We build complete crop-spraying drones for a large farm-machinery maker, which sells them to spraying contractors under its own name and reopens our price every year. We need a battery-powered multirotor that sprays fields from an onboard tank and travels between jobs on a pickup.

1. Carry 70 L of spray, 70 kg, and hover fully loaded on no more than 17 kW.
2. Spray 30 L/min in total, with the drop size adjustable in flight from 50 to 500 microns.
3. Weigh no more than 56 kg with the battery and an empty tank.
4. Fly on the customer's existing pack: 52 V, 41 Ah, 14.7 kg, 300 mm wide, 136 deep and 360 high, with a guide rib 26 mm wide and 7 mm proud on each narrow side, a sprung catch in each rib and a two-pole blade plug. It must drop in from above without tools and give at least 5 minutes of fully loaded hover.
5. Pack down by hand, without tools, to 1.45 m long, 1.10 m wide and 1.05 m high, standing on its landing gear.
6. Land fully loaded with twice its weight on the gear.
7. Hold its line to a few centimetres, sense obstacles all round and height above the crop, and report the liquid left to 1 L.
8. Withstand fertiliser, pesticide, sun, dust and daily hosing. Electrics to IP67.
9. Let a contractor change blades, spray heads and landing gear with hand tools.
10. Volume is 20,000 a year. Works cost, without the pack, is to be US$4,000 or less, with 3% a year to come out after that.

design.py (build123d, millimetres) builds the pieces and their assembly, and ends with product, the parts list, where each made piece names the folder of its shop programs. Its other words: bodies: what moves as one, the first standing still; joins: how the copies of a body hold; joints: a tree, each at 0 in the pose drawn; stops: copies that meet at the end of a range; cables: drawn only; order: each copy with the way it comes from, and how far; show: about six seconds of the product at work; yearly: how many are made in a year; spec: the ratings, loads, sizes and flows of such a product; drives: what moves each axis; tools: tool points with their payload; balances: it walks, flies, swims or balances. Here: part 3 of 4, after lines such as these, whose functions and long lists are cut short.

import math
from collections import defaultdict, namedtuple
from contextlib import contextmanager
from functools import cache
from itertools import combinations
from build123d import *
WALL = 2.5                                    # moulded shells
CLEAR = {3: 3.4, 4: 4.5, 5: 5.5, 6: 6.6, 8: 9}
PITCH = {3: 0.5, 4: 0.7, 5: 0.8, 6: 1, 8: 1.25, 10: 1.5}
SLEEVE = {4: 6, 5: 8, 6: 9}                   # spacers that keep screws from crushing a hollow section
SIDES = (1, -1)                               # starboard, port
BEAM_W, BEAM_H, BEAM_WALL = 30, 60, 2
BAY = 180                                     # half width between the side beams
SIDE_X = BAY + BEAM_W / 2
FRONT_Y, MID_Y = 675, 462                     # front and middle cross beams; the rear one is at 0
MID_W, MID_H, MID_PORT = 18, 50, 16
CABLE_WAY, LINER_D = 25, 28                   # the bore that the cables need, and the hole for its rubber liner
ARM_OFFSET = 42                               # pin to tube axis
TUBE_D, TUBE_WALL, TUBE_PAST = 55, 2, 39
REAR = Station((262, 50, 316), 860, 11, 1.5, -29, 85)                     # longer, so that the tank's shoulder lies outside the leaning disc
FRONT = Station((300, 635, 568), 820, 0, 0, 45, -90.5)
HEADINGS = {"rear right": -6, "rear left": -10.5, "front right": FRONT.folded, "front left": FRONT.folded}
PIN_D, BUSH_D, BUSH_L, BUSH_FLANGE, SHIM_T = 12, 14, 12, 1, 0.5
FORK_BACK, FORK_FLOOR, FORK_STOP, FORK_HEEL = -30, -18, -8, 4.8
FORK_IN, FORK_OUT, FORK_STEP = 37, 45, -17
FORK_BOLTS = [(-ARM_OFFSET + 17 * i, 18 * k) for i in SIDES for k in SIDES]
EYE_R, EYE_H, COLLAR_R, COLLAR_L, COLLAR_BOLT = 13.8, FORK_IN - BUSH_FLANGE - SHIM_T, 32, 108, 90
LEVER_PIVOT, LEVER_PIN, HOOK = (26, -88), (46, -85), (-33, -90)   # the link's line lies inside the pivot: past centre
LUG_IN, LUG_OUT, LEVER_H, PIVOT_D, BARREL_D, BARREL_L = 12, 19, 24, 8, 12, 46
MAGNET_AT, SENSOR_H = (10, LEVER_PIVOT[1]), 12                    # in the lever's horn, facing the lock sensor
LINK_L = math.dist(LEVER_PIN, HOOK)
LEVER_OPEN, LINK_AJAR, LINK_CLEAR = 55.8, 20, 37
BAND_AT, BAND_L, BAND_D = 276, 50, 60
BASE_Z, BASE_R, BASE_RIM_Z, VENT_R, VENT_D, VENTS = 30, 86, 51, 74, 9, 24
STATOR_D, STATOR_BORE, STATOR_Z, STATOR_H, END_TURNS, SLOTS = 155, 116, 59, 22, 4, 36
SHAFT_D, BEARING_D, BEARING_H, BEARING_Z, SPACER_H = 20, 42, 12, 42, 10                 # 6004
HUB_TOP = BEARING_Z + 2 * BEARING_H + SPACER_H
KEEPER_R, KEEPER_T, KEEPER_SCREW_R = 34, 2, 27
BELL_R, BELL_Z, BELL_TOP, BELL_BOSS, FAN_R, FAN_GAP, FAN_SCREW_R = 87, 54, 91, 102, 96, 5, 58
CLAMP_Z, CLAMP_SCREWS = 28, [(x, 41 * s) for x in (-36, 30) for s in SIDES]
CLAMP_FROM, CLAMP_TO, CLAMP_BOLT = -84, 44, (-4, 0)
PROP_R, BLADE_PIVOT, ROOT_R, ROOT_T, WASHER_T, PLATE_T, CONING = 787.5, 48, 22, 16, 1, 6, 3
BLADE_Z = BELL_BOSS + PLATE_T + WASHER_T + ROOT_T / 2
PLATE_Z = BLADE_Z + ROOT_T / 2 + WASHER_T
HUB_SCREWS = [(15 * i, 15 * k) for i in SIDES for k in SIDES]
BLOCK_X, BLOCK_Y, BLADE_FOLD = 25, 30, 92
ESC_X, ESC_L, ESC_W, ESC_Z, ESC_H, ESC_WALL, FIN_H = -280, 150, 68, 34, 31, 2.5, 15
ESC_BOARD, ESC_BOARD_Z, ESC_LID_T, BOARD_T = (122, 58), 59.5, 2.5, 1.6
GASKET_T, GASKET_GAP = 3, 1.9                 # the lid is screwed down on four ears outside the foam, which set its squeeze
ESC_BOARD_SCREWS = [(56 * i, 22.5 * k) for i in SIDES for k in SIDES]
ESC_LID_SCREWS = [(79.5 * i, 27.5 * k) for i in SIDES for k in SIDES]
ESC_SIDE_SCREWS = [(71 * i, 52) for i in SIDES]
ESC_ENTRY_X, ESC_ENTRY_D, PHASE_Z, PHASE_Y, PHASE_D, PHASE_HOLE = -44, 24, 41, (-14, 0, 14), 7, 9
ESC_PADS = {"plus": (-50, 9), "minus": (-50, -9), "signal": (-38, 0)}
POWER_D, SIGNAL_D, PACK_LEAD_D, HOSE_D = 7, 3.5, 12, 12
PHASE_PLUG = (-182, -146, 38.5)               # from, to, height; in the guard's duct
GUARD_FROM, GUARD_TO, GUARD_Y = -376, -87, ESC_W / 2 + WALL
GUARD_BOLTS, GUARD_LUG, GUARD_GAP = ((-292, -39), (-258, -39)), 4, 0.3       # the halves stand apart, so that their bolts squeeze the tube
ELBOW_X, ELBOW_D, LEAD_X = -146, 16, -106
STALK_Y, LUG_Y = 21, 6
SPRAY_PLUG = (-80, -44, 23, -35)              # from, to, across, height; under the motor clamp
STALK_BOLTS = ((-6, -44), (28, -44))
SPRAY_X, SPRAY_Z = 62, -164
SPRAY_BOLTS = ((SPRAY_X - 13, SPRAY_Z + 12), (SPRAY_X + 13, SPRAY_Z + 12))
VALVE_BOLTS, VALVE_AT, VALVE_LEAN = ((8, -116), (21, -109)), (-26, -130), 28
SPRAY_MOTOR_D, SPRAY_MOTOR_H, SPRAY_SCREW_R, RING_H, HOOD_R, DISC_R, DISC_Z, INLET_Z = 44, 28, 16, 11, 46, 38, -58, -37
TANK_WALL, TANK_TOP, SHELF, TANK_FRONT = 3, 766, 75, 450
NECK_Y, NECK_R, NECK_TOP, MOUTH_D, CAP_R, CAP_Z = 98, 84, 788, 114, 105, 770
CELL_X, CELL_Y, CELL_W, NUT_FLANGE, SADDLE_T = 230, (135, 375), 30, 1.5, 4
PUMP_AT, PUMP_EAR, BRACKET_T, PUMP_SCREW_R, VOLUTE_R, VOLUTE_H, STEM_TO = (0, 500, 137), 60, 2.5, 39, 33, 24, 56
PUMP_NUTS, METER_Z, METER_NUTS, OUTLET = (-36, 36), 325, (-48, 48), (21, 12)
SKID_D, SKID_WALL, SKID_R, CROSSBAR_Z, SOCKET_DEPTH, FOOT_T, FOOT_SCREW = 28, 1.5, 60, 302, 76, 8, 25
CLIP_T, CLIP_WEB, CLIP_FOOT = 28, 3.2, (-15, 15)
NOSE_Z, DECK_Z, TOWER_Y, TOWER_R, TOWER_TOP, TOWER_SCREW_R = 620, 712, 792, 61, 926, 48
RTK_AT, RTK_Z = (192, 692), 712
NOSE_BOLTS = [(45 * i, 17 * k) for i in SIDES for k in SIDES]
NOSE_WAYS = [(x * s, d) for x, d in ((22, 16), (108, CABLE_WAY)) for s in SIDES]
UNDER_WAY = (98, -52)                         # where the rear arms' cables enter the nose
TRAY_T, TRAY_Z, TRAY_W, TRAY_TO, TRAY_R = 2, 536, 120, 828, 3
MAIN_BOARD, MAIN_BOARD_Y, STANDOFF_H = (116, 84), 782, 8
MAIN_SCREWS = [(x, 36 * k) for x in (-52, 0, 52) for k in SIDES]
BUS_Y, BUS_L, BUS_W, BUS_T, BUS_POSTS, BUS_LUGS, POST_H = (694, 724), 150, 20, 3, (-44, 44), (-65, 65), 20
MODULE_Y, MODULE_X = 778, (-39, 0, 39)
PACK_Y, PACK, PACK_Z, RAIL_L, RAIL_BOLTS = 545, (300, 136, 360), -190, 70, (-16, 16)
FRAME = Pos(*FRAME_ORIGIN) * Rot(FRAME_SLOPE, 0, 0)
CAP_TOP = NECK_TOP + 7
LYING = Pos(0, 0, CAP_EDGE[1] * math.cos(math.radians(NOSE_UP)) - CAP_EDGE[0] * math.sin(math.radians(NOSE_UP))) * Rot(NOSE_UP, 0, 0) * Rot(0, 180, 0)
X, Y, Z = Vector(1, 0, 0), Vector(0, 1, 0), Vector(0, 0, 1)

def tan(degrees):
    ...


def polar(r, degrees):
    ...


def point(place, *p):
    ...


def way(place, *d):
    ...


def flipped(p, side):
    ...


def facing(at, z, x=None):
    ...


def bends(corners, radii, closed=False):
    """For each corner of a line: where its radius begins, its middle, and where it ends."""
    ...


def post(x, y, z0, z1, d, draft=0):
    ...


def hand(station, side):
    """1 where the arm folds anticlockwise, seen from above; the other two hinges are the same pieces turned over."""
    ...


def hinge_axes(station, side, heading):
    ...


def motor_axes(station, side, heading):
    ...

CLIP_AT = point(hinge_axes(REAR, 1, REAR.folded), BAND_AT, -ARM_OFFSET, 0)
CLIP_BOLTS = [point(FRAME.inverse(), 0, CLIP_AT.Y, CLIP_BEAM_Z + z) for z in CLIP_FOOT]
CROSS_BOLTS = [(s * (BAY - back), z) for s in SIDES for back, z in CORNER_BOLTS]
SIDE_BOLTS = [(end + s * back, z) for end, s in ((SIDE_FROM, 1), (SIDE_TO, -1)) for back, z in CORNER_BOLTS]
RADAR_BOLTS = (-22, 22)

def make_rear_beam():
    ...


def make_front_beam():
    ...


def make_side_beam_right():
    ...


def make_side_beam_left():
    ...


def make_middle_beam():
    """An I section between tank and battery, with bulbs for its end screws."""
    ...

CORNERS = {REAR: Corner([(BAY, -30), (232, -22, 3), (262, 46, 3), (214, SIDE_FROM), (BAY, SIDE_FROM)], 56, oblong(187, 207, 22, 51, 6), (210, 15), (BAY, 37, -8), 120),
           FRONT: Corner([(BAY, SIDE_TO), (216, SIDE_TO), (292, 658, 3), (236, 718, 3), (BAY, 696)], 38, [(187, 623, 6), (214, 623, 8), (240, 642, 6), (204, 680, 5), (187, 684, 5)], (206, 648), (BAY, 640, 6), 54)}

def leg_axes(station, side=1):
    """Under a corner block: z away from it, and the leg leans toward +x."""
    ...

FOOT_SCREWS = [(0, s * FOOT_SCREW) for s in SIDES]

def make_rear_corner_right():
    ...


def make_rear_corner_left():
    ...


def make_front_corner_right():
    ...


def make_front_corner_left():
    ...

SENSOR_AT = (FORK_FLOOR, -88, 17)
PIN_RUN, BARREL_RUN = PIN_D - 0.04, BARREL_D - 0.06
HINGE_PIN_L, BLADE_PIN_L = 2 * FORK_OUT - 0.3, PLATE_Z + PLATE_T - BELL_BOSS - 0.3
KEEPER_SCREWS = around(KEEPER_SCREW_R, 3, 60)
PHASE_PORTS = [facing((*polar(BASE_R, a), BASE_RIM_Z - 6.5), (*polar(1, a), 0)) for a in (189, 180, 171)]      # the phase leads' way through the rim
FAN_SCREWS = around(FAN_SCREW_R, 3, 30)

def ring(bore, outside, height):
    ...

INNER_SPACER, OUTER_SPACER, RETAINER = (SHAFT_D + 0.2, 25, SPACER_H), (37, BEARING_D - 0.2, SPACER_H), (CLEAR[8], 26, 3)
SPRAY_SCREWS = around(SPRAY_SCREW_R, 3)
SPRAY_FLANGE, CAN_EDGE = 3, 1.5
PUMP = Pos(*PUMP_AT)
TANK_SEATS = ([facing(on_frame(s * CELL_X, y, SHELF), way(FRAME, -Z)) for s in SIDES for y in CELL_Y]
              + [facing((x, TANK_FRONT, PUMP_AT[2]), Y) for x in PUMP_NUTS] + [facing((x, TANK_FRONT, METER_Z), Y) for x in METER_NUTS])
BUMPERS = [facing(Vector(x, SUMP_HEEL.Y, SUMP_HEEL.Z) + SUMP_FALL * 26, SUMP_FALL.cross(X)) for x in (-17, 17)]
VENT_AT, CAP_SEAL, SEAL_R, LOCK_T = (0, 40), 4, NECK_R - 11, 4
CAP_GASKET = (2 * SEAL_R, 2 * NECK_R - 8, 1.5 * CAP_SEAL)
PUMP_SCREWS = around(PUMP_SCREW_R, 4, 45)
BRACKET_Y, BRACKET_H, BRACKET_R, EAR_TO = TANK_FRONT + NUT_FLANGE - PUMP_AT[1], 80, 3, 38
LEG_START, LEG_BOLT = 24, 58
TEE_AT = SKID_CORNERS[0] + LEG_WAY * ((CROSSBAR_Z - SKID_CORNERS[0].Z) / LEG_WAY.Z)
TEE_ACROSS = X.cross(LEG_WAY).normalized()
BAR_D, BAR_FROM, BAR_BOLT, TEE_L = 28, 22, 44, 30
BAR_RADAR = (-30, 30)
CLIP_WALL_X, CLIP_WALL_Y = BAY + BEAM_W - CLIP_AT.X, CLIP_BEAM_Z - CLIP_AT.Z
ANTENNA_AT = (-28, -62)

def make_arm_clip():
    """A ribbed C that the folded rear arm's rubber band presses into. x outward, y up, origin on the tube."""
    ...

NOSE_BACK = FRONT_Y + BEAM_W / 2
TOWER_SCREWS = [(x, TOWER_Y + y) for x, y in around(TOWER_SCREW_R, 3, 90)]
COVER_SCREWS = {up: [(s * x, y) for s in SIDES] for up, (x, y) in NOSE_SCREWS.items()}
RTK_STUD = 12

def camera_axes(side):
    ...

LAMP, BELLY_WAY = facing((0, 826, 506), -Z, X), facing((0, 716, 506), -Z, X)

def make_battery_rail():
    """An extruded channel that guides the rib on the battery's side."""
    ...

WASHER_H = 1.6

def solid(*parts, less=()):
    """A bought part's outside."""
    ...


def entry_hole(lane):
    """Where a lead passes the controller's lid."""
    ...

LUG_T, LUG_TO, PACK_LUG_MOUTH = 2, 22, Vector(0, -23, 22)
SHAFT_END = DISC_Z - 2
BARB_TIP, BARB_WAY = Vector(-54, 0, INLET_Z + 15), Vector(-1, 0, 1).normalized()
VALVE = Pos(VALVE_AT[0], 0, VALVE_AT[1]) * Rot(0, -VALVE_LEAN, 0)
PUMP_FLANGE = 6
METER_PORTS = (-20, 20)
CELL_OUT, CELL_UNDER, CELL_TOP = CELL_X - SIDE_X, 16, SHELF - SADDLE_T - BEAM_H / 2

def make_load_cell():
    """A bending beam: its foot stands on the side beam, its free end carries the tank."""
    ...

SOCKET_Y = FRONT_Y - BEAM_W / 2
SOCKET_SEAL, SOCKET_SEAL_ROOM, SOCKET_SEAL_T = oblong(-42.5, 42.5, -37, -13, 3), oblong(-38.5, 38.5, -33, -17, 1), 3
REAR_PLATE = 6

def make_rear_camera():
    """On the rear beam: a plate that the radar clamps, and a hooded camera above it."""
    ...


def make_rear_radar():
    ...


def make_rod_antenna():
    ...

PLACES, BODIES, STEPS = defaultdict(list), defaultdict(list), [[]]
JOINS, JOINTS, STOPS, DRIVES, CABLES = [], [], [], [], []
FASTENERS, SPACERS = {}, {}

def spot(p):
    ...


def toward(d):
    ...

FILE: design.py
def put(piece, body, places, come=Z, travel=60, axes=None):
    """Places copies, each from its own direction come (or that of axes); neighbours that share a direction go in together."""
    names = []
    for place in places if isinstance(places, list) else [places]:
        PLACES[piece].append(LYING * place)
        names.append(f"{piece}-{len(PLACES[piece])}")
        BODIES[body].append(names[-1])
        step = {"put": names[-1:], "from": toward(way(axes or place, come)), "travel": travel}
        last = STEPS[-1][-1] if STEPS[-1] else {}
        if len(names) > 1 and last.get("from") == step["from"]:
            last["put"] += step["put"]
        else:
            STEPS[-1].append(step)
    return names if isinstance(places, list) else names[0]


def together():
    """The last two copies are the parts of one bought unit."""
    last = STEPS[-1].pop()
    STEPS[-1][-1]["put"] += last["put"]


@contextmanager
def group(name, come, travel):
    STEPS.append([])
    yield
    steps = STEPS.pop()
    STEPS[-1] += [{"group": name, "steps": steps}, {"put": ["@" + name], "from": toward(come), "travel": travel}]


def screws(kind, d, length, body, axes, seats, out, grip=0, reach=0, finish="stainless steel"):
    """Screws whose heads bear at seats and look toward out; with grip, a lock nut that far behind each."""
    name = f"{kind} screw M{d}x{length}"
    FASTENERS[name] = {"bought": f"{'ISO4762' if kind == 'Cap' else 'ISO7380'} M{d}x{length}", "finish": finish}
    out = Vector(out)
    names = put(name, body, [axes * facing(p, out) for p in seats], travel=length + 2 + reach)
    if grip:
        FASTENERS[f"Lock nut M{d}"] = {"bought": f"ISO10511 M{d}", "finish": "stainless steel"}
        put(f"Lock nut M{d}", body, [axes * facing(Vector(p) - out * grip, -out) for p in seats], travel=length - grip + 1)
    return names


def sleeved_screws(kind, d, length, axes, seats, out, depth=BEAM_W - BEAM_WALL):
    """Screws through a hollow section of the airframe, each on its spacer."""
    spacers(d, depth, axes, seats, out)
    screws(kind, d, length, PLANE, axes, seats, out)


def spacers(d, depth, axes, seats, out):
    SPACERS[f"Spacer M{d}x{depth:g}"] = (CLEAR[d], SLEEVE[d], depth)
    put(f"Spacer M{d}x{depth:g}", PLANE, [axes * facing(p, out) * Pos(0, 0, -depth) for p in seats], travel=depth + 2)


def join(how, a, *others):
    JOINS.extend([a, b, how] for b in others)


def joint(name, on, moves, axes, at=(0, 0, 0), **more):
    JOINTS.append({"name": name, "type": "hinge", "on": on, "moves": moves, "at": spot(point(axes, *at)), "axis": toward(way(axes, Z)), **more})


def lead(d, finish, *stops):
    """A cable or hose through (body, point) stops, bent at three and a half diameters where there is room."""
    pts = [Vector(p) for _, p in stops]
    radii = [0] * len(pts)
    for k in range(1, len(pts) - 1):
        u, v = pts[k] - pts[k - 1], pts[k + 1] - pts[k]
        if u.get_angle(v) > 1:
            room = min(u.length * (0.95 if k == 1 else 0.48), v.length * (0.95 if k == len(pts) - 2 else 0.48))
            radii[k] = min(3.5 * d, room / tan(u.get_angle(v) / 2))
    through = []
    for k, (a, middle, b) in enumerate(bends(pts, radii)):
        into, onward = pts[max(k, 1)] - pts[max(k, 1) - 1], pts[min(k + 1, len(pts) - 1)] - pts[min(k, len(pts) - 2)]
        through += [[stops[k][0], spot(a), toward(into)], [stops[k][0], spot(b), toward(onward)]][:1 if middle is None else 2]
    CABLES.append({"d": d, "finish": finish, "through": through})


def on(body, axes, *points):
    return [(body, point(axes, *p)) for p in points]


PLANE, HOME = "airframe", Location()
STATIONS = {"rear": REAR, "front": FRONT}
HANDS = {1: "right", -1: "left"}
ARMS = [(f"{end} {HANDS[side]}", station, side) for end, station in STATIONS.items() for side in SIDES]
SIDE_TURN = {1: HOME, -1: Rot(0, 0, 180)}


def corner_bolts(y, out):
    screws("Button", 6, 40, PLANE, FRAME, [(x, y + out * BEAM_W / 2, z) for x, z in CROSS_BOLTS], Y * out, BEAM_W)


def lay_frame():
    put("Rear beam", PLANE, FRAME)
    for s in SIDES:
        put(f"Rear corner {HANDS[s]}", PLANE, FRAME, X * s)
    corner_bolts(0, -1)
    for s in SIDES:
        put(f"Side beam {HANDS[s]}", PLANE, FRAME * Pos(s * SIDE_X, 0, 0), Y)
    with group("front of the frame", way(FRAME, Y), 60):
        put("Front beam", PLANE, FRAME * Pos(0, FRONT_Y, 0))
        for s in SIDES:
            put(f"Front corner {HANDS[s]}", PLANE, FRAME, X * s)
        corner_bolts(FRONT_Y, 1)
    put("Middle beam", PLANE, FRAME * Pos(0, MID_Y, 0))
    clips = {}
    for s in SIDES:
        outer = s * (BAY + BEAM_W)
        screws("Button", 6, 40, PLANE, FRAME, [(outer, y, z) for y, z in SIDE_BOLTS], X * s, BEAM_W)
        sleeved_screws("Button", 6, 45, FRAME, [(outer, MID_Y, k * MID_PORT) for k in SIDES], X * s)
        put("Battery rail", PLANE, FRAME * Pos(0, PACK_Y, 0) * SIDE_TURN[s], travel=80)
        sleeved_screws("Button", 5, 40, FRAME, [(outer, PACK_Y, z) for z in RAIL_BOLTS], X * s)
        put("Load cell", PLANE, [FRAME * Pos(s * SIDE_X, y, BEAM_H / 2) * SIDE_TURN[s] for y in CELL_Y])
        sleeved_screws("Cap", 5, 70, FRAME, [(s * SIDE_X, y + 8 * k, -BEAM_H / 2) for y in CELL_Y for k in SIDES], -Z, BEAM_H - BEAM_WALL)
        axes = facing(flipped(CLIP_AT, s), -s * Y, s * X)
        with group(f"{HANDS[s]} clip", X * s, 40):
            clips[s] = put("Arm clip", PLANE, axes)
            antenna = axes * facing((*ANTENNA_AT, 0), -Y)
            seats = [axes * facing((CLIP_WALL_X + 0.1, CLIP_WALL_Y + y, 0), -X) for y in CLIP_FOOT] + [antenna * Pos(0, 0, -0.1)]
            join("press", clips[s], *put("Insert M5", PLANE, seats, travel=12))       # knurled and melted in
            put("Rod antenna", PLANE, antenna, travel=12)
        sleeved_screws("Button", 5, 40, FRAME, [(s * BAY, p.Y, p.Z) for p in CLIP_BOLTS], X * -s)
    put("Rear camera", PLANE, FRAME, -Y)
    put("Rear radar", PLANE, FRAME, -Y)
    sleeved_screws("Button", 4, 45, FRAME, [(x, BEAM_W / 2, 8) for x in RADAR_BOLTS], Y)
    forks = {}
    for name, station, side in ARMS:
        axes = hinge_axes(station, side, station.spread)
        forks[name] = put("Hinge fork", PLANE, axes, X)
        screws("Cap", 8, 25, PLANE, axes, [(FORK_FLOOR, *p) for p in FORK_BOLTS], X, finish="zinc steel")       # class 10.9: one of them takes 11.5 kN at full thrust
        join("press", forks[name], put("Fork liner", PLANE, axes * facing((FORK_FLOOR, -ARM_OFFSET, 0), X), travel=14))
        put("Lock sensor", PLANE, axes * facing(SENSOR_AT, X, Y), travel=10)
        screws("Button", 3, 16, PLANE, axes, [Vector(SENSOR_AT) + X * SENSOR_H], X)
    return forks, clips


BAR = facing((0, TEE_AT.Y, TEE_AT.Z), TEE_ACROSS, X)


def lay_landing_gear():
    with group("landing gear", way(FRAME, -Z), 80):
        put("Crossbar", PLANE, BAR)
        put("Ground radar", PLANE, BAR, -Z)
        sleeved_screws("Button", 5, 40, BAR, [(x, 0, BAR_D / 2) for x in BAR_RADAR], Z, 25.8)
        for s in SIDES:
            tee = BAR * Pos(s * TEE_AT.X, 0, 0) * Rot(0, 90 - 90 * s, 0)
            put("Tee front", PLANE, tee, Z, 25)
            put(f"Skid {HANDS[s]}", PLANE, HOME, -Z, 25, tee)
            put("Tee back", PLANE, tee, -Z, 25)
            screws("Button", 5, 45, PLANE, BAR, [(s * TEE_AT.X, 0, SKID_D / 2 + 4)], Z, SKID_D + 8)
            screws("Button", 5, 45, PLANE, BAR, [(s * (TEE_AT.X - BAR_BOLT), 0, BAR_D / 2 + 3.5)], Z, BAR_D + 7)
            for end, station in STATIONS.items():
                foot, lean = leg_axes(station, s)
                socket, r = foot * Rot(0, lean, 0), SKID_D / 2 + 5.25 - (LEG_BOLT + 26) * tan(0.8)
                put(f"{end.capitalize()} leg socket", PLANE, socket, -Z, 70)
                screws("Button", 5, 45, PLANE, socket, [(0, r, LEG_BOLT)], Y, 2 * r)
    for _, station, side in ARMS:
        screws("Cap", 6, 20, PLANE, leg_axes(station, side)[0], [(*p, FOOT_T) for p in FOOT_SCREWS], Z, reach=60)


TRAY_TOP = TRAY_Z + TRAY_T
BUS_TOP, MAIN_Z = TRAY_TOP + POST_H + BUS_T, TRAY_Z + STANDOFF_H


def sensor(piece, axes):
    put(piece, PLANE, axes, travel=15)
    put("Thin nut M12", PLANE, axes * facing((0, 0, -WALL), -Z), travel=11)


def lay_nose():
    socket = put("Battery socket", PLANE, FRAME * Pos(0, SOCKET_Y, 0), -Y, 20)
    join("glue", socket, put("Socket seal", PLANE, FRAME * Pos(0, SOCKET_Y, BEAM_H / 2 - SOCKET_SEAL_T), travel=10))
    spacers(5, BEAM_W - BEAM_WALL, FRAME, [(x, NOSE_BACK, z) for x, z in NOSE_BOLTS], Y)
    with group("nose tub", way(FRAME, Y), 20):
        join("press", put("Nose tub", PLANE, HOME), put("Nose grommet", PLANE, BELLY_WAY, travel=10))
        for s in SIDES:
            sensor("Side camera", camera_axes(s))
        sensor("Lamp", LAMP)
        with group("electronics shelf", Z, 130):
            tray = put("Nose tray", PLANE, HOME)
            join("press", tray, *put("Standoff M3", PLANE, [Pos(x, MAIN_BOARD_Y + y, TRAY_Z) for x, y in MAIN_SCREWS], -Z, 12))
            for piece, x in zip(("Radio module", "Flight controller", "Spray module"), MODULE_X):
                put(piece, PLANE, Pos(x, MODULE_Y, TRAY_Z), -Z, 10)
            screws("Button", 3, 8, PLANE, HOME, [(x, MODULE_Y + 22 * k, TRAY_TOP) for x in MODULE_X for k in SIDES], Z)
            put("Distribution board", PLANE, Pos(0, MAIN_BOARD_Y, MAIN_Z), travel=10)
            screws("Button", 3, 6, PLANE, HOME, [(x, MAIN_BOARD_Y + y, MAIN_Z + BOARD_T) for x, y in MAIN_SCREWS], Z)
            put("Bus insulator", PLANE, [Pos(x, y, TRAY_TOP) for x in BUS_POSTS for y in BUS_Y], travel=10)
            screws("Button", 4, 8, PLANE, HOME, [(x, y, TRAY_Z) for x in BUS_POSTS for y in BUS_Y], -Z)
    screws("Button", 5, 45, PLANE, FRAME, [(x, NOSE_BACK + WALL + TRAY_T, z) for x, z in NOSE_BOLTS], Y)
    join("press", "Front beam-1", *put("Lead liner", PLANE, [FRAME * facing((x, NOSE_BACK + WALL + TRAY_T, 0), Y) for x, _ in NOSE_WAYS[:2]], travel=36))
    join("press", "Front beam-1", *put("Beam liner", PLANE, [FRAME * facing((x, SOCKET_Y, 0), -Y) for x, _ in NOSE_WAYS[2:]], travel=32))
    for y, s, pole in zip(BUS_Y, SIDES, ("plus", "minus")):
        with group(f"{pole} bus", Z, 80):
            put("Bus bar", PLANE, Pos(0, y, BUS_TOP - BUS_T) * SIDE_TURN[s])
            put("Arm lug", PLANE, [Pos(k * BUS_LUGS[1], y, BUS_TOP) * SIDE_TURN[k] for k in SIDES], travel=10)
            screws("Button", 5, 12, PLANE, HOME, [(x, y, BUS_TOP + LUG_T) for x in BUS_LUGS], Z, BUS_T + LUG_T)
            put("Pack lug", PLANE, Pos(s * NOSE_WAYS[0][0], y, BUS_TOP), travel=10)
            screws("Button", 6, 16, PLANE, HOME, [(s * NOSE_WAYS[0][0], y, BUS_TOP + LUG_T)], Z, BUS_T + LUG_T)
        screws("Button", 4, 10, PLANE, HOME, [(x, y, BUS_TOP) for x in BUS_POSTS], Z)
    with group("nose top", Z, 30):
        put("Nose cover", PLANE, HOME)
        for s in SIDES:
            sensor("RTK antenna", Pos(s * RTK_AT[0], RTK_AT[1], RTK_Z))
        radar = put("Tower radar", PLANE, Pos(0, TOWER_Y, DECK_Z), travel=10)
        screws("Button", 4, 10, PLANE, HOME, [(*p, DECK_Z - WALL) for p in TOWER_SCREWS], -Z)
        join("glue", radar, put("Radome", PLANE, Pos(0, TOWER_Y, DECK_Z), travel=200))
    put("Tapping screw", PLANE, [facing((*p, NOSE_Z + s * WALL), s * Z) for s in SIDES for p in COVER_SCREWS[s]], travel=110)


METER = Pos(0, TANK_FRONT + NUT_FLANGE, METER_Z)


def pump_axes(side):
    return PUMP * facing((side * PUMP_EAR, 0, 0), side * X, Z)

def lay_tank():
    put("Tank saddle", PLANE, [FRAME * Pos(s * CELL_X, y, SHELF) for s in SIDES for y in CELL_Y], travel=10)
    with group("spray tank", way(FRAME, Z), 420):
        tank = put("Tank", PLANE, HOME)
        join("crimp", tank, *put("Sealed nut", PLANE, TANK_SEATS, travel=20))
        join("press", tank, put("Sump grommet", PLANE, facing((0, TANK_FRONT, PUMP_AT[2]), Y), travel=10))
        put("Pump bracket", PLANE, PUMP, Y, 10)
        screws("Button", 6, 16, PLANE, PUMP, [(x, BRACKET_Y + BRACKET_T, 0) for x in PUMP_NUTS], Y)
        with group("suction", Y, 130):
            join("weld", put("Sump tee", PLANE, PUMP), put("Strainer", PLANE, PUMP * facing((0, -64, 0), -Y), travel=12))
            put("Inlet O-ring", PLANE, [PUMP * facing((s * (PUMP_EAR - BRACKET_T - 1.5), 0, 0), s * X) for s in SIDES], travel=6)
        for s in SIDES:
            axes, name = pump_axes(s), f"{HANDS[s]} pump"
            volute = put("Pump volute", PLANE, axes, travel=30)
            join("press", volute, put("Hose union", PLANE, axes * facing((STEM_TO, *OUTLET), X), travel=16))       # pushed on, and held by its toothed collet
            with group(f"{name} drive", X * s, 30):
                motor, rotor = put("Pump motor", PLANE, axes), put("Pump rotor", name, axes)
                together()
                put("Pump O-ring", PLANE, axes * Pos(0, 0, 21.1), -Z, 16)
                put("Impeller", name, axes, -Z, 14)
                screws("Button", 3, 8, name, axes, [(0, 0, 6)], -Z)
            screws("Button", 4, 40, PLANE, axes, [(*p, VOLUTE_H + PUMP_FLANGE) for p in PUMP_SCREWS[1:]], Z, VOLUTE_H + PUMP_FLANGE + BRACKET_T)
            joint(name, PLANE, name, axes, (0, 0, 30))
            DRIVES.append({"joint": name, "by": [motor, rotor], "rated": 0.15, "peak": 0.3, "speed": 9000 * 6})
        join("press", tank, *put("Sump bumper", PLANE, BUMPERS, travel=12))
        neck = Pos(0, NECK_Y, NECK_TOP)
        with group("cap", Z, 25):
            cap = put("Filler cap", PLANE, neck)
            join("press", cap, put("Cap gasket", PLANE, neck * Pos(0, 0, CAP_SEAL - CAP_GASKET[2]), -Z, 25))
            lock = put("Cap lock", PLANE, neck, -Z, 25)
            join("weld", cap, lock)
            join("snap", cap, put("Vent valve", PLANE, Pos(VENT_AT[0], NECK_Y + VENT_AT[1], CAP_TOP), travel=12))
        STEPS[-1][-1]["turn"] = {"at": spot(neck.position), "axis": toward(Z), "angle": 90}
        join("snap", lock, tank)       # a bayonet with detents
    screws("Cap", 6, 40, PLANE, FRAME, [(s * CELL_X, y, BEAM_H / 2 + CELL_UNDER) for s in SIDES for y in CELL_Y], -Z)
    put("Flow meter", PLANE, METER, Y, 10)
    screws("Button", 6, 16, PLANE, METER, [(x, 4, 0) for x in METER_NUTS], Y)


LINK_TURN = math.degrees(math.atan2(HOOK[1] - LEVER_PIN[1], HOOK[0] - LEVER_PIN[0]))
OPEN_PIN = point(Pos(*LEVER_PIVOT) * Rot(0, 0, -LEVER_OPEN), LEVER_PIN[0] - LEVER_PIVOT[0], LEVER_PIN[1] - LEVER_PIVOT[1], 0)
LINK_HOOKED = (math.degrees(math.atan2(HOOK[1] - OPEN_PIN.Y, HOOK[0] - OPEN_PIN.X)) - LINK_TURN - LINK_AJAR + LEVER_OPEN) % 360


def lay_lock(name, arm, hinge, root):
    lever, link = f"{name} lever", f"{name} link"
    stud = hinge * Pos(*LEVER_PIN) * Rot(0, 0, LINK_TURN + LINK_AJAR)
    with group(f"{name} lock", way(hinge, -Y), 40):
        handle = put("Lock lever", lever, hinge)
        join("glue", handle, put("Lock magnet", lever, hinge * Pos(*MAGNET_AT, LEVER_H - 4.2), travel=8))
        put("Link pin", link, stud)
        put("Link stud", link, stud * facing((LINK_L + BARREL_D / 2 + 4, 0, 0), X), travel=40)
        put("Jam nut M5", link, stud * facing((BARREL_RUN / 2, 0, 0), X), travel=90)
        put("Link pin", link, stud * Pos(LINK_L, 0, 0), X, 20)
        put("Jam nut M5", link, stud * facing((LINK_L + BARREL_RUN / 2, 0, 0), X), travel=8)
    join("press", root, *put("Lever pivot", arm, [hinge * facing((*LEVER_PIVOT, s * LUG_IN), s * Z) for s in SIDES], travel=20))
    joint(lever, arm, lever, hinge, (*LEVER_PIVOT, 0), range=[-LEVER_OPEN, 0], after={link: LINK_CLEAR}, holds_by="hand")
    joint(link, lever, link, hinge, (*LEVER_PIN, 0), slack=True)
    STOPS.extend({"joint": lever, "at": at, "between": [handle, root]} for at in (-LEVER_OPEN, 0))


def lay_controller(name, arm, motor, tube):
    axes, lid = motor * Pos(ESC_X, 0, 0), ESC_Z - GASKET_GAP - ESC_LID_T
    with group(f"{name} controller", way(motor, Z), 20):
        case = put("Controller case", arm, axes)
        join("press", case, *put("Phase grommet", arm, [axes * facing((ESC_L / 2, y, PHASE_Z), X) for y in PHASE_Y], travel=8))
        join("glue", case, put("Thermal pad", arm, axes * Pos(0, 0, ESC_BOARD_Z + 1), -Z, 35))
        put("Controller board", arm, axes * Pos(0, 0, ESC_BOARD_Z) * Rot(180, 0, 0), travel=35)
        screws("Button", 3, 6, arm, axes, [(*p, ESC_BOARD_Z - BOARD_T) for p in ESC_BOARD_SCREWS], -Z)
        join("glue", case, put("Controller gasket", arm, axes * Pos(0, 0, ESC_Z - (GASKET_GAP + GASKET_T) / 2), -Z, 10))       # self-adhesive, as is the pad
        cover = put("Controller lid", arm, axes * Pos(0, 0, lid), -Z, 10)
        join("press", cover, put("Lid seal", arm, axes * facing((ESC_ENTRY_X, 0, lid), -Z, X), travel=10))
        screws("Button", 3, 8, arm, axes, [(*p, lid) for p in ESC_LID_SCREWS], -Z)
    join("glue", tube, put("Phase plug", arm, motor, travel=15))
    for s in SIDES:
        join("clamp", tube, put(f"Guard {HANDS[s]}", arm, motor, -s * Y))
        screws("Button", 4, 10, arm, axes, [(x, -s * GUARD_Y, z) for x, z in ESC_SIDE_SCREWS], -s * Y)
    screws("Button", 4, 16, arm, motor, [(x, -GUARD_LUG, z) for x, z in GUARD_BOLTS], -Y, 2 * GUARD_LUG)


def lay_motor(name, arm, motor, spin):
    rotor = f"{name} rotor"
    with group(f"{name} motor", way(motor, Z), 30):
        base = put("Motor base", arm, motor)
        join("press", base, *put("Phase grommet", arm, [motor * p for p in PHASE_PORTS], travel=8))
        for z in (BEARING_Z, BEARING_Z + BEARING_H + SPACER_H):
            join("press", base, put("Bearing outer", arm, motor * Pos(0, 0, z), travel=45))
            put("Bearing inner", rotor, spin * Pos(0, 0, z))
            together()
            if z == BEARING_Z:
                put("Outer spacer", arm, motor * Pos(0, 0, z + BEARING_H), travel=30)
                put("Inner spacer", rotor, spin * Pos(0, 0, z + BEARING_H), travel=30)
        put("Bearing keeper", arm, motor * Pos(0, 0, HUB_TOP), travel=10)
        screws("Button", 4, 10, arm, motor, [(*p, HUB_TOP + KEEPER_T) for p in KEEPER_SCREWS], Z)
        stator = put("Stator", arm, motor, travel=35)
        join("glue", base, stator)
        with group(f"{name} bell", way(motor, Z), 65):
            bell = put("Motor bell", rotor, spin)
            magnets = put("Magnet ring", rotor, spin, -Z, 35)
            join("glue", bell, magnets)
            join("press", bell, put("Motor shaft", rotor, spin * Pos(0, 0, BELL_BOSS), travel=65))
        put("Shaft retainer", rotor, spin * Pos(0, 0, BEARING_Z - RETAINER[2]), -Z, 30)
        screws("Button", 8, 20, rotor, spin, [(0, 0, BEARING_Z - RETAINER[2])], -Z)
        put("Fan cover", rotor, spin, travel=20)
        screws("Button", 4, 12, rotor, spin, [(*p, BELL_TOP + FAN_GAP + WALL) for p in FAN_SCREWS], Z)
    DRIVES.append({"joint": rotor, "by": [stator, magnets], "rated": 25, "peak": 45, "speed": 2100 * 6})


def lay_propeller(name, spin, turn, after):
    rotor, top = f"{name} rotor", PLATE_Z + PLATE_T
    with group(f"{name} hub", way(spin, Z), 15):
        hub = put("Propeller hub", rotor, spin)
        put("Blade pin", rotor, [spin * facing((s * BLADE_PIVOT, 0, BELL_BOSS), -Z) for s in SIDES], travel=35)
    screws("Cap", 6, 20, rotor, spin, [(*p, BELL_BOSS + PLATE_T) for p in HUB_SCREWS], Z)
    put("Blade washer", rotor, [spin * Pos(s * BLADE_PIVOT, 0, BELL_BOSS + PLATE_T) for s in SIDES], travel=30)
    for s, letter in zip(SIDES[::-turn], "ab"[::-turn]):
        pivot, body = spin * Pos(s * BLADE_PIVOT, 0, 0), f"{name} blade {letter}"
        leaf = put("Blade CCW" if turn > 0 else "Blade CW", body, pivot * Pos(0, 0, BLADE_Z) * Rot(0, 0, 90 + s * (BLADE_FOLD - 90)), travel=70)
        washer = put("Blade washer", rotor, pivot * Pos(0, 0, PLATE_Z - WASHER_T), travel=12)
        ends = sorted((0, -2 * s * BLADE_FOLD))
        joint(body, rotor, body, pivot, (0, 0, BLADE_Z), range=ends, after=after, holds_by=[washer, leaf])
        STOPS.extend({"joint": body, "at": at, "between": [leaf, hub]} for at in ends)
    put("Hub plate", rotor, spin, travel=25)
    for s in SIDES:
        screw = screws("Button", 5, 12, rotor, spin, [(0, s * (BLOCK_Y + 4.65), BLADE_Z)], s * Y)
        if s > 0:       # it comes in from above, between the folded blades
            STEPS[-1][-1] = {"put": screw, "path": [[round(length * v, 3) for v in toward(way(spin, d))] for d, length in ((Y, 14), (Z, 60))]}
    put("Washer M8", rotor, [spin * Pos(s * BLADE_PIVOT, 0, top) for s in SIDES], travel=5)
    screws("Button", 8, 16, rotor, spin, [(s * BLADE_PIVOT, 0, top + WASHER_H) for s in SIDES], Z)


def lay_atomizer(name, arm, motor):
    head, disc = motor * Pos(SPRAY_X, 0, SPRAY_Z), f"{name} disc"
    put("Stalk left", arm, motor, Y, 30)
    with group(f"{name} spray head", way(motor, -Y), 40):
        case, rotor = put("Disc motor", arm, head), put("Disc motor rotor", disc, head)
        together()
        put("Atomizer ring", arm, head * Pos(0, 0, -SPRAY_FLANGE - RING_H), -Z)
        hood = put("Atomizer hood", arm, head, -Z)
        screws("Button", 3, 8, arm, head, [(*p, -SPRAY_MOTOR_H - 3) for p in SPRAY_SCREWS], -Z)
        join("snap", hood, put("Inlet barb", arm, head, -X, 25))
        put("Atomizer disc", disc, head, -Z, 15)
        screws("Button", 3, 10, disc, head, [(0, 0, DISC_Z - 5)], -Z)
    put("Valve", arm, motor * VALVE, -Y, 40)
    put("Stalk right", arm, motor, -Y, 30)
    screws("Cap", 4, 50, arm, motor, [(x, -STALK_Y, z) for x, z in (*STALK_BOLTS, *SPRAY_BOLTS, *VALVE_BOLTS)], -Y, 2 * STALK_Y)
    joint(disc, arm, disc, head, (0, 0, -15))
    DRIVES.append({"joint": disc, "by": [case, rotor], "rated": 0.12, "peak": 0.3, "speed": 14000 * 6})       # 180 W at 14000 rpm; the full 15 L/min at 6500 rpm takes 0.25 N m, for the 2.3 minutes of a tank


BLADES_POINT = {"rear right": -108, "rear left": -64, "front right": 77, "front left": 103}
TURNS = {"rear right": 1, "rear left": -1, "front right": -1, "front left": 1}       # each rear rotor's torque yaws the aircraft the same way as its inward lean


def swing(name, station, heading):
    """The fold joint's value at that heading."""
    return (heading - HEADINGS[name]) * (1 if station is REAR else -1)


def lay_arm(name, station, side, fork, clip):
    arm, rear = f"{name} arm", station is REAR
    hinge, motor, seat = hinge_axes(station, side, HEADINGS[name]), motor_axes(station, side, HEADINGS[name]), hinge_axes(station, side, station.spread)
    along, blades = motor * Pos(-station.length, 0, 0), way(motor.inverse(), *polar(1, BLADES_POINT[name]), 0)
    spin = motor * Rot(0, 0, math.degrees(math.atan2(blades.Y, blades.X)) - 90)
    with group(arm, way(hinge, X if rear else -Y), 70):
        root = put("Arm root", arm, hinge)
        bushes = put("Hinge bush", arm, [hinge * facing((0, 0, s * EYE_H), s * Z) for s in SIDES], travel=15)
        join("press", root, *bushes)
        tube = put("Rear arm tube" if rear else "Front arm tube", arm, along, X, COLLAR_L + 5)
        join("glue", root, tube)
        screws("Cap", 5, 75, arm, along, [(COLLAR_BOLT, 0, COLLAR_R + 2)], Z, 2 * COLLAR_R + 4)
        if rear:
            band = put("Arm band", arm, along * facing((BAND_AT - BAND_L / 2, 0, 0), X), travel=station.length - 180)
            join("glue", tube, band)
            put("Hose elbow", arm, motor * Pos(ELBOW_X, 0, 0), -Z, 15)
        lay_lock(name, arm, hinge, root)
        lay_controller(name, arm, motor, tube)
        lay_motor(name, arm, motor, spin)
        clamp = put("Rear motor clamp" if rear else "Front motor clamp", arm, motor, -Z)
        join("clamp", tube, clamp)
        screws("Cap", 6, 20, arm, motor, [(*p, CLAMP_Z - 6) for p in CLAMP_SCREWS], -Z)
        screws("Cap", 5, 75, arm, motor, [(CLAMP_BOLT[0], -33.65, CLAMP_BOLT[1])], -Y, 67.3)
        if rear:
            join("glue", clamp, put("Spray plug", arm, motor, Y - Z, 15))
            lay_atomizer(name, arm, motor)
    top = hand(station, side)
    shims = put("Hinge shim", PLANE, [seat * facing((0, 0, s * (FORK_IN - SHIM_T)), s * Z) for s in SIDES], Y, 32, seat)
    pin = put("Hinge pin", PLANE, seat * facing((0, 0, top * FORK_OUT), top * Z))
    # drawn clear of the fork, the pin comes away sideways, past the tank's shoulder
    STEPS[-1][-1] = {"put": [pin], "path": [[round(length * v, 3) for v in toward(way(seat, d))] for d, length in ((top * Z, HINGE_PIN_L + 1), (X, 150))]}
    put("Washer M8", PLANE, seat * facing((0, 0, -top * FORK_OUT), -top * Z), travel=5)
    screws("Button", 8, 16, PLANE, seat, [(0, 0, -top * (FORK_OUT + WASHER_H))], -top * Z)
    spread, folded = swing(name, station, station.spread), swing(name, station, station.folded)
    # unlocked, an arm stays by friction: the pin's screw, at 15 N m, draws the cheeks on the shims, for about 30 N m against the 9 of its weight
    joint(arm, PLANE, arm, hinge, range=[spread, folded], holds_by=[bushes[0], shims[0]])
    STOPS.extend([{"joint": arm, "at": spread, "between": [root, fork]}, {"joint": arm, "at": folded, "between": [band, clip] if rear else [root, fork]}])
    joint(f"{name} rotor", arm, f"{name} rotor", motor, (0, 0, STATOR_Z), after={arm: spread})
    lay_propeller(name, spin, TURNS[name], {arm: spread})


forks, clips = lay_frame()
lay_landing_gear()
lay_nose()
lay_tank()
for name, station, side in ARMS:
    lay_arm(name, station, side, forks[name], clips[side])
join("snap", put("Battery", PLANE, FRAME * Pos(0, PACK_Y, 0), travel=260), "Battery rail-1", "Battery rail-2")

# Supply rails and what hangs on them:
#   52 V, 330 A in hover and 700 A for seconds: battery (its own switch, precharge and fuse) - socket - one pair of 50 mm2 leads - bus bars.
#     Each motor controller takes a 10 mm2 pair from the bars (85 A in hover, 97 at the rear; 190 A peak) and a CAN lead from the distribution board, and feeds its
#     stator through a plug by three 10 mm2 phase leads (130 A in hover, 145 at the rear). There are no brakes or encoders: the controller senses the windings and brakes by them.
#   52 V, 15 A, behind a 20 A fuse on the distribution board: two pump motors and two disc motors, each with its driver inside, by one four-core lead each.
#   12 V from the board's two converters: 3.1 A for modules, tower radar and lamp; 2.7 A for the other radars, cameras, flow meter, and the two valves, switched by the board's transistors.
#   5 V, 0.3 A: load cells and lock sensors. An open lock keeps the motors from starting. The pack's switch cuts everything; there is no stop button.
# Liquid, 15 L/min a side at 1.5 bar: tank - strainer - tee - pump - flow meter - hose 12 x 9 through the rear arm - elbow - valve - nozzle - disc.
# Each arm's leads run in one braided sleeve that is tied to the frame; sleeve, ties and the other plugs of the thin leads are left out
RED, DARK, HOSE = "#b02018 rubber", "black rubber", "#e6d5cc rubber"
LANES = {"hose": (6, 0), "plus": (-4.5, 4.6), "minus": (-4.5, -4.6), "signal": (3, 9.6), "spray": (3, -9.6), "sensor": (-10, 0)}    # side by side in the cable way
PLUG_Z = MAIN_Z + BOARD_T + 6
BOARD_PLUGS = {"supply": (0, -24), "arm": (49, -21), "spray": (49, -2), "sensors": (49, 20), "belly": (27, -33), "top": (0, 26)}
PHASE_X = 53


def board_plug(plug, side=1):
    x, y = BOARD_PLUGS[plug]
    return Vector(side * x, MAIN_BOARD_Y + y, PLUG_Z)


def from_plug(plug, side=1, rise=30):
    return [(PLANE, board_plug(plug, side)), (PLANE, board_plug(plug, side) + Z * rise)]


def framed(side, *points):
    return on(PLANE, FRAME, *((side * x, y, z) for x, y, z in points))


def beside(stops, up, lane):
    """The same way, so far to its left and above it."""
    pts, out = [p for _, p in stops], []
    for k, (body, p) in enumerate(stops):
        run = (pts[max(k, 1)] - pts[max(k, 1) - 1]).normalized() + (pts[min(k + 1, len(pts) - 1)] - pts[min(k, len(pts) - 2)]).normalized()
        left = up.cross(run).normalized()
        out.append((body, p + left * lane[0] + run.normalized().cross(left) * lane[1]))
    return out


def through_hinge(name, station, side, lane):
    """From inside the frame through the corner block, round the hinge pin at a steady radius, and along the tube."""
    arm, seat, hinge = f"{name} arm", hinge_axes(station, side, station.spread), hinge_axes(station, side, HEADINGS[name])
    (y, z), fold = LANES[lane], -swing(name, station, station.spread)
    mouth, way_out = point(seat, FORK_BACK, -ARM_OFFSET, 0), point(FRAME, flipped(CORNERS[station].way_out, side))
    stops = beside([(PLANE, way_out + (way_out - mouth).normalized() * 36), (PLANE, mouth)], way(seat, Z), (y, z))
    parts = math.ceil(fold / 50)
    for k in range(parts):
        stops += on(PLANE if 2 * k + 1 < parts else arm, seat * Rot(0, 0, fold * (k + 0.5) / parts), (0, (y - ARM_OFFSET) / math.cos(math.radians(fold / parts / 2)), z))
    return stops + on(arm, hinge, (30, y - ARM_OFFSET, z), (75, 1.8 * y - ARM_OFFSET, 1.8 * z), (station.length + GUARD_FROM - 40, 1.8 * y - ARM_OFFSET, 1.8 * z))


def out_of_nose(station, side, lane):
    """Through the front beam to a front corner, or under it and along the side beam to a rear one."""
    if station is FRONT:
        centre = framed(side, (NOSE_WAYS[2][0], NOSE_BACK + 34, 0), (NOSE_WAYS[2][0], SOCKET_Y - 34, 0))
    else:
        x, z = UNDER_WAY
        centre = framed(side, (x, NOSE_BACK + 34, z), (x, SOCKET_Y - 14, z), (164, 636, z), (SIDE_X, 570, z), (SIDE_X, 120, z), (160, 84, z + 8))
    return beside(centre, way(FRAME, Z) * hand(station, side), LANES[lane])


for name, station, side in ARMS:
    arm, motor = f"{name} arm", motor_axes(station, side, HEADINGS[name])
    esc, under = motor * Pos(ESC_X, 0, 0), ESC_BOARD_Z - BOARD_T
    for lane, finish, y in (("plus", RED, BUS_Y[0]), ("minus", DARK, BUS_Y[1]), ("signal", DARK, 0)):
        start = [(PLANE, Vector(side * (BUS_LUGS[1] + LUG_TO + x), y, BUS_TOP + 5.6)) for x in (0, 12)] if y else from_plug("arm", side, 26)
        entry = entry_hole(lane)
        lead(POWER_D if y else SIGNAL_D, finish, *start, *out_of_nose(station, side, lane), *through_hinge(name, station, side, lane),
             *on(arm, esc, (*entry, 0), (*entry, ESC_Z + 4), (*ESC_PADS[lane], under)))
    for y, port in zip(PHASE_Y, PHASE_PORTS):
        winding, (x0, x1, z) = point(port, 0, 0, VENT_R - BASE_R), PHASE_PLUG
        lead(PHASE_D, DARK, *on(arm, esc, (PHASE_X, y, under), (PHASE_X, y, PHASE_Z), (ESC_L / 2 + 6, y, PHASE_Z)), *on(arm, motor, (x0 - 5, y, z), (x0, y, z)))
        lead(PHASE_D, DARK, *on(arm, motor, (x1, y, z), (-107, y, z), point(port, 0, 0, 5), winding, (winding.X, winding.Y, STATOR_Z - END_TURNS)))
    switch = on(PLANE, hinge_axes(station, side, station.spread), Vector(SENSOR_AT) + Vector(2.5, 7, 0), (-12, -78, 24), (-12, -52, 27), (-10, -ARM_OFFSET - 9.5, 0))
    lead(2, DARK, *switch, *through_hinge(name, station, side, "sensor")[1::-1], *out_of_nose(station, side, "sensor")[::-1], *from_plug("arm", side, 20)[::-1])
    if station is REAR:
        head, valve = motor * Pos(SPRAY_X, 0, SPRAY_Z), motor * VALVE
        x0, x1, y, z = SPRAY_PLUG
        lead(SIGNAL_D, DARK, *from_plug("spray", side), *out_of_nose(station, side, "spray"), *through_hinge(name, station, side, "spray"),
             *on(arm, motor, (LEAD_X, 0, -8), (LEAD_X, 0, -44), (x0 - 6, y, z), (x0, y, z)))
        lead(SIGNAL_D, DARK, *on(arm, motor, (x1, y, z), (x1 + 10, y, z), (-28, 0, -80), (24, 0, -80), (SPRAY_X, 0, -125)), *on(arm, head, (0, 0, 18)))
        lead(2.5, DARK, *on(arm, head, (0, 3, 18)), *on(arm, motor, (SPRAY_X, 3, -125), (24, 2, -81), (-30, 2, -81)), *on(arm, valve, (0, 18, 34), (0, 18, 11)))
        x = side * METER_PORTS[1]
        lead(HOSE_D, HOSE, *on(PLANE, METER, (x, 20, 56), (x, 20, 96), (side * 186, 10, 92)), *framed(side, (SIDE_X - 4, 330, -76), (SIDE_X - 4, 130, -76), (150, 86, -70)),
             *through_hinge(name, station, side, "hose"), *on(arm, motor, (ELBOW_X - 70, 0, 12), (ELBOW_X, 0, 14), (ELBOW_X, 0, 8 - TUBE_D / 2)))
        lead(HOSE_D, HOSE, *on(arm, motor, (ELBOW_X + 26, 0, -54)), *on(arm, valve, (0, 0, 86), (0, 0, 32)))
        lead(HOSE_D, HOSE, *on(arm, valve, (0, 0, -32), (0, 0, -48)), (arm, point(head, BARB_TIP)))
        outlet = point(pump_axes(side), STEM_TO + 10, *OUTLET)
        lead(HOSE_D, HOSE, (PLANE, outlet), (PLANE, outlet + Z * 18), *on(PLANE, METER, (x, 20, -74), (x, 20, -56)))

for side in SIDES:
    x, y = side * NOSE_WAYS[0][0], BUS_Y[side < 0]
    mouth = Vector(x, y, BUS_TOP) + PACK_LUG_MOUTH
    lead(PACK_LEAD_D, RED if side > 0 else DARK, *on(PLANE, FRAME, (x, SOCKET_Y, 0), (x, NOSE_BACK + 12, 0)), (PLANE, mouth))
    lead(3, RED if side > 0 else DARK, (PLANE, Vector(x, y + 7, BUS_TOP + LUG_T)), (PLANE, Vector(x, y + 10, BUS_TOP + 44)), *((b, p + X * 5 * side) for b, p in from_plug("supply")[::-1]))
    for axes in (camera_axes(side), Pos(side * RTK_AT[0], RTK_AT[1], RTK_Z)):
        lead(3, DARK, *on(PLANE, axes, (0, 0, -12), (0, 0, -60 if axes.position.Z < NOSE_Z else -80)), *from_plug("sensors", side, 50)[::-1])
    # the belly harness leaves through the tub's floor: pumps, flow meter, load cells, radars, rod antennas
    belly = [*from_plug("belly", side, 24), *on(PLANE, HOME, (side * 76, 742, 576), (side * 76, 738, 520), (side * 4, 716, 524), (side * 4, 716, 480))]
    lead(5, DARK, *belly, *on(PLANE, HOME, (side * 60, 716, 345), (side * 60, 530, 280), (side * 112, 500, 240)), (PLANE, point(pump_axes(side), 26, 0, 60)))
    clip = facing(flipped(CLIP_AT, side), -side * Y, side * X)
    rail = framed(side, (120, 650, -74), (SIDE_X + 22, 600, -70), (SIDE_X + 22, 440, -44))
    lead(3, DARK, *belly, *rail, *on(PLANE, clip, (-84, 10, -side * 20), (-60, -56, -side * 20), (ANTENNA_AT[0], ANTENNA_AT[1] - 4, -side * 9)))
    lead(3, DARK, *belly, *rail, *framed(side, (SIDE_X + 22, 430, 40), (SIDE_X, 420, 40), (SIDE_X, CELL_Y[1] + CELL_W / 2, 40)))
    lead(3, DARK, *framed(side, (SIDE_X, CELL_Y[1] - CELL_W / 2, 40), (SIDE_X, CELL_Y[0] + CELL_W / 2, 40)))
    if side > 0:
        lead(4, DARK, *belly, *on(PLANE, HOME, (46, 716, 345), (46, 530, 290)), *on(PLANE, METER, (10, 70, -20), (10, 40, -20)))
        lead(4, DARK, *belly, *rail, *framed(side, (SIDE_X + 22, 400, -62), (SIDE_X + 10, 110, -62), (150, 70, -46), (60, 40, 40), (10, 24, 55), (10, -7, 55)))
    else:
        lead(4, DARK, *belly, *on(PLANE, BAR, (0, -60, -34), (0, 22, -34)))
lead(5, DARK, *on(PLANE, HOME, (0, TOWER_Y, DECK_Z), (0, TOWER_Y, DECK_Z - 50)), *from_plug("top")[::-1])
lead(3, DARK, *on(PLANE, LAMP, (0, 0, -12), (0, 0, -21)), *on(PLANE, HOME, (0, 846, 530), (0, 846, 578)), *from_plug("top", rise=26)[::-1])
for x in MODULE_X:
    lead(3, DARK, *on(PLANE, HOME, (x, MODULE_Y + 28, TRAY_Z - 8), (x, 840, TRAY_Z - 8), (x, 840, 572)), *from_plug("top", rise=20)[::-1])


def made(material, finish, **more):
    return {"material": material, "finish": finish, **more}


def bought(name, finish, material, grams, *threads, **more):
    return {"bought": name, "finish": finish, "material": material, "grams": grams, **({"threads": list(threads)} if threads else {}), **more}


def thread(d, a, b, male=False, pitch=None):
    return {"male": male, "d": d, "pitch": pitch or PITCH[d], "from": list(a), "to": list(b)}


WROUGHT, EXTRUDED, DIE_CAST, NYLON = "aluminium 6061-T6", "aluminium 6063-T6", "aluminium A380", "PA6-GF30"
BLACK, BLACK_PLASTIC, GREY, PALE = "#303034 paint", "#2a2a2d plastic", "#b9bcc0 plastic", "#e4e3e1 plastic"
MADE = {
    **{name: made(WROUGHT, BLACK) for name in ("Rear beam", "Front beam", "Side beam right", "Side beam left", "Middle beam", "Rear corner right", "Rear corner left", "Front corner right", "Front corner left",
                                               "Hinge fork", "Skid right", "Skid left", "Crossbar")},
    **{name: made(DIE_CAST, BLACK) for name in ("Arm root", "Lock lever", "Motor base", "Front motor clamp", "Rear motor clamp", "Propeller hub", "Hub plate", "Front leg socket", "Rear leg socket", "Tank saddle")},
    **{name: made(NYLON, BLACK_PLASTIC) for name in ("Guard right", "Guard left", "Stalk right", "Stalk left", "Atomizer hood", "Atomizer disc", "Tee front", "Tee back", "Arm clip")},
    **{name: made(NYLON, "#3a3c40 plastic") for name in ("Blade CCW", "Blade CW")},
    **{name: made("PP-GF30", BLACK_PLASTIC) for name in ("Sump tee", "Pump volute", "Impeller")},
    **{name: made("stainless steel 304", "stainless steel") for name in ("Motor shaft", "Shaft retainer", "Bearing keeper")},
    **{name: made("stainless steel 420", "stainless steel") for name in ("Hinge pin", "Blade pin", "Link pin")},
    **{name: made(WROUGHT, "aluminium") for name in ("Inner spacer", "Outer spacer")},
    **{name: made("aluminium 5052-H32", "aluminium") for name in ("Controller lid", "Nose tray")},
    **{name: made("ASA", GREY) for name in ("Nose cover", "Nose tub")},
    **{name: made("FR4", "green") for name in ("Controller board", "Distribution board")},
    "Radome": made("ASA", "#8f9296 plastic"), "Fan cover": made(NYLON, PALE), "Motor bell": made(DIE_CAST, "#dedddd paint"), "Controller case": made(DIE_CAST, "#cfd0d2 paint"),
    "Controller gasket": made("foam", "black rubber"), "Cap gasket": made("foam", "black rubber"),       # closed-cell silicone and FKM sponge
    "Atomizer ring": made(WROUGHT, "#f07820 paint"),
    "Pump bracket": made("aluminium 5052-H32", BLACK), "Bus bar": made("copper", "tin"), "Battery rail": made(EXTRUDED, BLACK),
    "Tank": made("HDPE", "#f1f0f2 plastic"), "Filler cap": made("PP", "#a9adb1 plastic"), "Cap lock": made("PP", "#a9adb1 plastic"),       # UV-stabilised grades
}
LINERS = {"Lead liner": (PACK_LEAD_D, NOSE_WAYS[0][1], 34), "Beam liner": (CABLE_WAY, LINER_D, BEAM_W), "Fork liner": (CABLE_WAY, LINER_D, 11)}
STUD = thread(RTK_STUD, (0, 0, 0), (0, 0, -12), True, 1.75)
MOTOR_SET = "frameless outrunner motor 155 x 22, 36 slots, 42 magnets, 65 rpm/V, 52 V 10 kW peak"
DISC_MOTOR, PUMP_MOTOR = "sealed brushless disc motor with driver 52 V 180 W, 14000 rpm", "canned brushless pump motor with driver and magnetic coupling 52 V 150 W"
BOUGHT = {
    "Bearing outer": {"bought": "BEARING 6004"}, "Bearing inner": {"bought": "BEARING 6004"}, "Washer M8": {"bought": "ISO7089 M8", "finish": "stainless steel"},
    "Insert M5": {"bought": "INSERT M5x8"}, "Standoff M3": {"bought": "STANDOFF M3x8"}, "Thin nut M12": {"bought": "ISO4035 M12", "finish": "stainless steel"},
    "Tapping screw": {"bought": "TAPPING 4.2x13", "finish": "stainless steel"}, "Link stud": {"bought": "ROD M5x95", "finish": "stainless steel"},
    "Jam nut M5": {"bought": "ISO4035 M5", "finish": "stainless steel"},
    "Lever pivot": bought("grooved pin 8 x 12, ISO 8745", "stainless steel", "stainless steel 304", 4.7), "Lock magnet": {"bought": "MAGNET 6x4"},
    "Inlet O-ring": {"bought": "ORING 25x2"}, "Pump O-ring": {"bought": "ORING 56.5x2"},
    "Hinge bush": bought("flanged bronze bush 12 x 14 x 12", "bronze", "phosphor bronze", 5),
    "Hinge shim": bought("shim ring 12 x 20, chosen from 0.3 to 0.7 to take up the play", "stainless steel", "stainless steel 304", 0.8),
    "Blade washer": bought("thrust washer 12.2 x 40 x 1", "white plastic", "acetal (POM)", 2),
    "Sealed nut": bought("closed-end rivet nut M6 with seal", "stainless steel", "stainless steel 316", 6, thread(6, (0, 0, NUT_FLANGE), (0, 0, -15.5))),
    "Sump grommet": bought("tank grommet 20 x 25 x 3", "black rubber", "rubber FKM", 3), "Lid seal": bought("sealing grommet 27 x 2.5 for leads of 7, 7 and 3.5", "black rubber", "rubber EPDM", 4),
    "Nose grommet": bought("cable grommet 16 x 20 x 2.5", "black rubber", "rubber EPDM", 2), "Phase grommet": bought("sealing grommet 7 x 9 x 3.8", "black rubber", "rubber EPDM", 0.4),
    **{name: bought(f"flanged cable sleeve {bore} x {hole} x {length}", "black rubber", "rubber EPDM", round(0.001 * (hole * hole - bore * bore) * length, 1)) for name, (bore, hole, length) in LINERS.items()},
    "Arm lug": bought("crimp lug 25 mm2, M5", "tin", "copper", 9), "Pack lug": bought("cranked crimp lug 50 mm2, M6", "tin", "copper", 30),
    "Spray plug": bought("four-pole in-line connector, sealed, 60 V 12 A, on a saddle", BLACK_PLASTIC, "PBT-GF30 V0", 12),
    "Socket seal": bought("self-adhesive silicone foam frame 85 x 24, 4 thick", "black rubber", "foam", 1),
    "Phase plug": bought("keyed three-pole connector, sealed, 60 V 150 A", BLACK_PLASTIC, "PBT-GF30 V0", 45), "Hose union": bought("push-in union for 12 mm tube", BLACK_PLASTIC, "PP", 7),
    **{name: bought(f"round spacer {bore} x {d} x {length}", "aluminium", WROUGHT, round(0.0021 * (d * d - bore * bore) * length, 1)) for name, (bore, d, length) in SPACERS.items()},
    "Thermal pad": bought("thermal pad 43 x 54 x 1.25, 3 W/mK", "#8fa0c0 rubber", "silicone", 8), "Arm band": bought("rubber sleeve 55 x 60 x 50", "#3c3c44 rubber", "rubber EPDM", 25),
    "Rear arm tube": bought("carbon and epoxy tube 55 x 2, cut and drilled for a rear arm", "#55555a plastic", "carbon fibre", 460),
    "Front arm tube": bought("carbon and epoxy tube 55 x 2, cut and drilled for a front arm", "#55555a plastic", "carbon fibre", 440),
    "Stator": bought(MOTOR_SET, "copper", "electrical steel M270-35A", 1250), "Magnet ring": bought(MOTOR_SET, "steel", "mild steel S235", 540),
    "Lock sensor": bought("potted Hall switch 5 V, 1.5 mT", BLACK_PLASTIC, "PA6", 4),
    "Disc motor": bought(DISC_MOTOR, BLACK, WROUGHT, 150, *(thread(3, (*p, -SPRAY_MOTOR_H), (*p, 7 - SPRAY_MOTOR_H)) for p in SPRAY_SCREWS)),
    "Disc motor rotor": bought(DISC_MOTOR, "stainless steel", "stainless steel 316", 50, thread(3, (0, 0, SHAFT_END), (0, 0, SHAFT_END + 9))),
    "Inlet barb": bought("45 degree snap-in nozzle with lock nut for 12 mm hose", BLACK_PLASTIC, "PP", 8),
    "Valve": bought("solenoid valve 12 V 6 W, 8 mm bore, lock nuts for 12 mm hose", BLACK_PLASTIC, "PP", 70), "Hose elbow": bought("bulkhead elbow for 12 mm hose, push-in and lock nut", BLACK_PLASTIC, "PP", 11),
    "Pump motor": bought(PUMP_MOTOR, BLACK_PLASTIC, "PP-GF30", 300), "Pump rotor": bought(PUMP_MOTOR, "stainless steel", "stainless steel 316", 70, thread(3, (0, 0, 8), (0, 0, 16))),
    "Strainer": bought("suction strainer, stainless 50 mesh in a moulded cage", BLACK_PLASTIC, "PP", 6),
    "Flow meter": bought("two-channel electromagnetic flow meter 12 V 2 W", BLACK_PLASTIC, "PP", 260),
    "Load cell": bought("sealed bending-beam load cell 50 kg", BLACK, WROUGHT, 75, *(thread(5, (0, 8 * s, 0), (0, 8 * s, 13)) for s in SIDES)),
    "Battery": bought("lithium battery pack 52 V 41 Ah with switch, precharge, fuse, protection and thermistors", "#55585c plastic", "PC", 14700),
    "Battery socket": bought("blade battery socket 60 V 400 A", BLACK_PLASTIC, "PBT-GF30 V0", 160, *(thread(5, (x, 0, z), (x, -13, z)) for x, z in NOSE_BOLTS)),
    "Rear camera": bought("rear obstacle camera with bracket 12 V 2 W", BLACK_PLASTIC, "PC", 90),
    "Rear radar": bought("rear millimetre-wave radar 12 V 4 W", "#85878c plastic", "PC", 130, *(thread(4, (x, -BEAM_W / 2 - REAR_PLATE, 8), (x, -BEAM_W / 2 - REAR_PLATE - 11, 8)) for x in RADAR_BOLTS)),
    "Ground radar": bought("downward millimetre-wave radar 12 V 4 W", "#4a4a4c plastic", "PC", 150, *(thread(5, (x, 0, -BAR_D / 2), (x, 0, -BAR_D / 2 - 13)) for x in BAR_RADAR)),
    "Tower radar": bought("all-round phased-array radar 12 V 15 W", "aluminium", WROUGHT, 520, *(thread(4, (x, y - TOWER_Y, 0), (x, y - TOWER_Y, 9)) for x, y in TOWER_SCREWS)),
    "RTK antenna": bought("RTK helix antenna", "#8f9296 plastic", "PC", 35, STUD), "Side camera": bought("fisheye obstacle camera 12 V 2 W", "#45484e plastic", "PC", 45, STUD),
    "Lamp": bought("sealed LED lamp with pilot camera 12 V 10 W", "#9a9da2 plastic", "PC", 70, STUD), "Rod antenna": bought("rod antenna 2.4 and 5.8 GHz", BLACK_PLASTIC, "PC", 14, thread(5, (0, 0, 0), (0, 0, -7), True)),
    "Sump bumper": bought("blind push-in rubber bumper 14 x 16", "black rubber", "rubber EPDM", 3),
    "Vent valve": bought("tank breather valve", "#f0702a plastic", "PP", 15),

    **{name: bought(f"sealed {name.lower()} 12 V 4 W", "#606266 paint", WROUGHT, 70, *(thread(3, (0, 22 * s, 0), (0, 22 * s, -7)) for s in SIDES)) for name in ("Radio module", "Flight controller", "Spray module")},
    "Bus insulator": bought("standoff insulator M4 x 20", "#a02820 plastic", "bakelite", 8, thread(4, (0, 0, 0), (0, 0, 8)), thread(4, (0, 0, POST_H), (0, 0, POST_H - 9))),
}


def every(part, value):
    return {f"{name} {part}": value(name, station) for name, station, _ in ARMS}


PEAK_THRUST, REAR_MOTOR = 575, motor_axes(REAR, 1, HEADINGS["rear right"])       # N a rotor at 2000 rpm and 41 N m; hover takes 320 at 1500 rpm
RUNNING = {**every("rotor", lambda name, _: 720 * TURNS[name]), **{f"rear {hand} disc": -2160 for hand in HANDS.values()}, **{f"{hand} pump": -1440 for hand in HANDS.values()}}


def copies(piece, shape):
    return [place * shape for place in PLACES[piece]]


if __name__ == "__main__":
    assembly = Compound(children=[
        *copies("Rear beam", make_rear_beam()),  # Rear beam
        *copies("Rear corner right", make_rear_corner_right()),  # Rear corner right
        *copies("Rear corner left", make_rear_corner_left()),  # Rear corner left
        *copies("Side beam right", make_side_beam_right()),  # Side beam right
        *copies("Side beam left", make_side_beam_left()),  # Side beam left
        *copies("Front beam", make_front_beam()),  # Front beam
        *copies("Front corner right", make_front_corner_right()),  # Front corner right
        *copies("Front corner left", make_front_corner_left()),  # Front corner left
        *copies("Middle beam", make_middle_beam()),  # Middle beam
        *copies("Spacer M6x28", ring(*SPACERS["Spacer M6x28"])),  # Spacer M6x28
        *copies("Battery rail", make_battery_rail()),  # Battery rail
        *copies("Spacer M5x28", ring(*SPACERS["Spacer M5x28"])),  # Spacer M5x28
        *copies("Load cell", make_load_cell()),  # Load cell
        *copies("Spacer M5x58", ring(*SPACERS["Spacer M5x58"])),  # Spacer M5x58
        *copies("Arm clip", make_arm_clip()),  # Arm clip
        *copies("Insert M5", solid(post(0, 0, -8, 0, 6), less=[post(0, 0, -8, 0, 5)])),  # Insert M5
        *copies("Rod antenna", make_rod_antenna()),  # Rod antenna
        *copies("Rear camera", make_rear_camera()),  # Rear camera
        *copies("Rear radar", make_rear_radar()),  # Rear radar
        *copies("Spacer M4x28", ring(*SPACERS["Spacer M4x28"])),  # Spacer M4x28
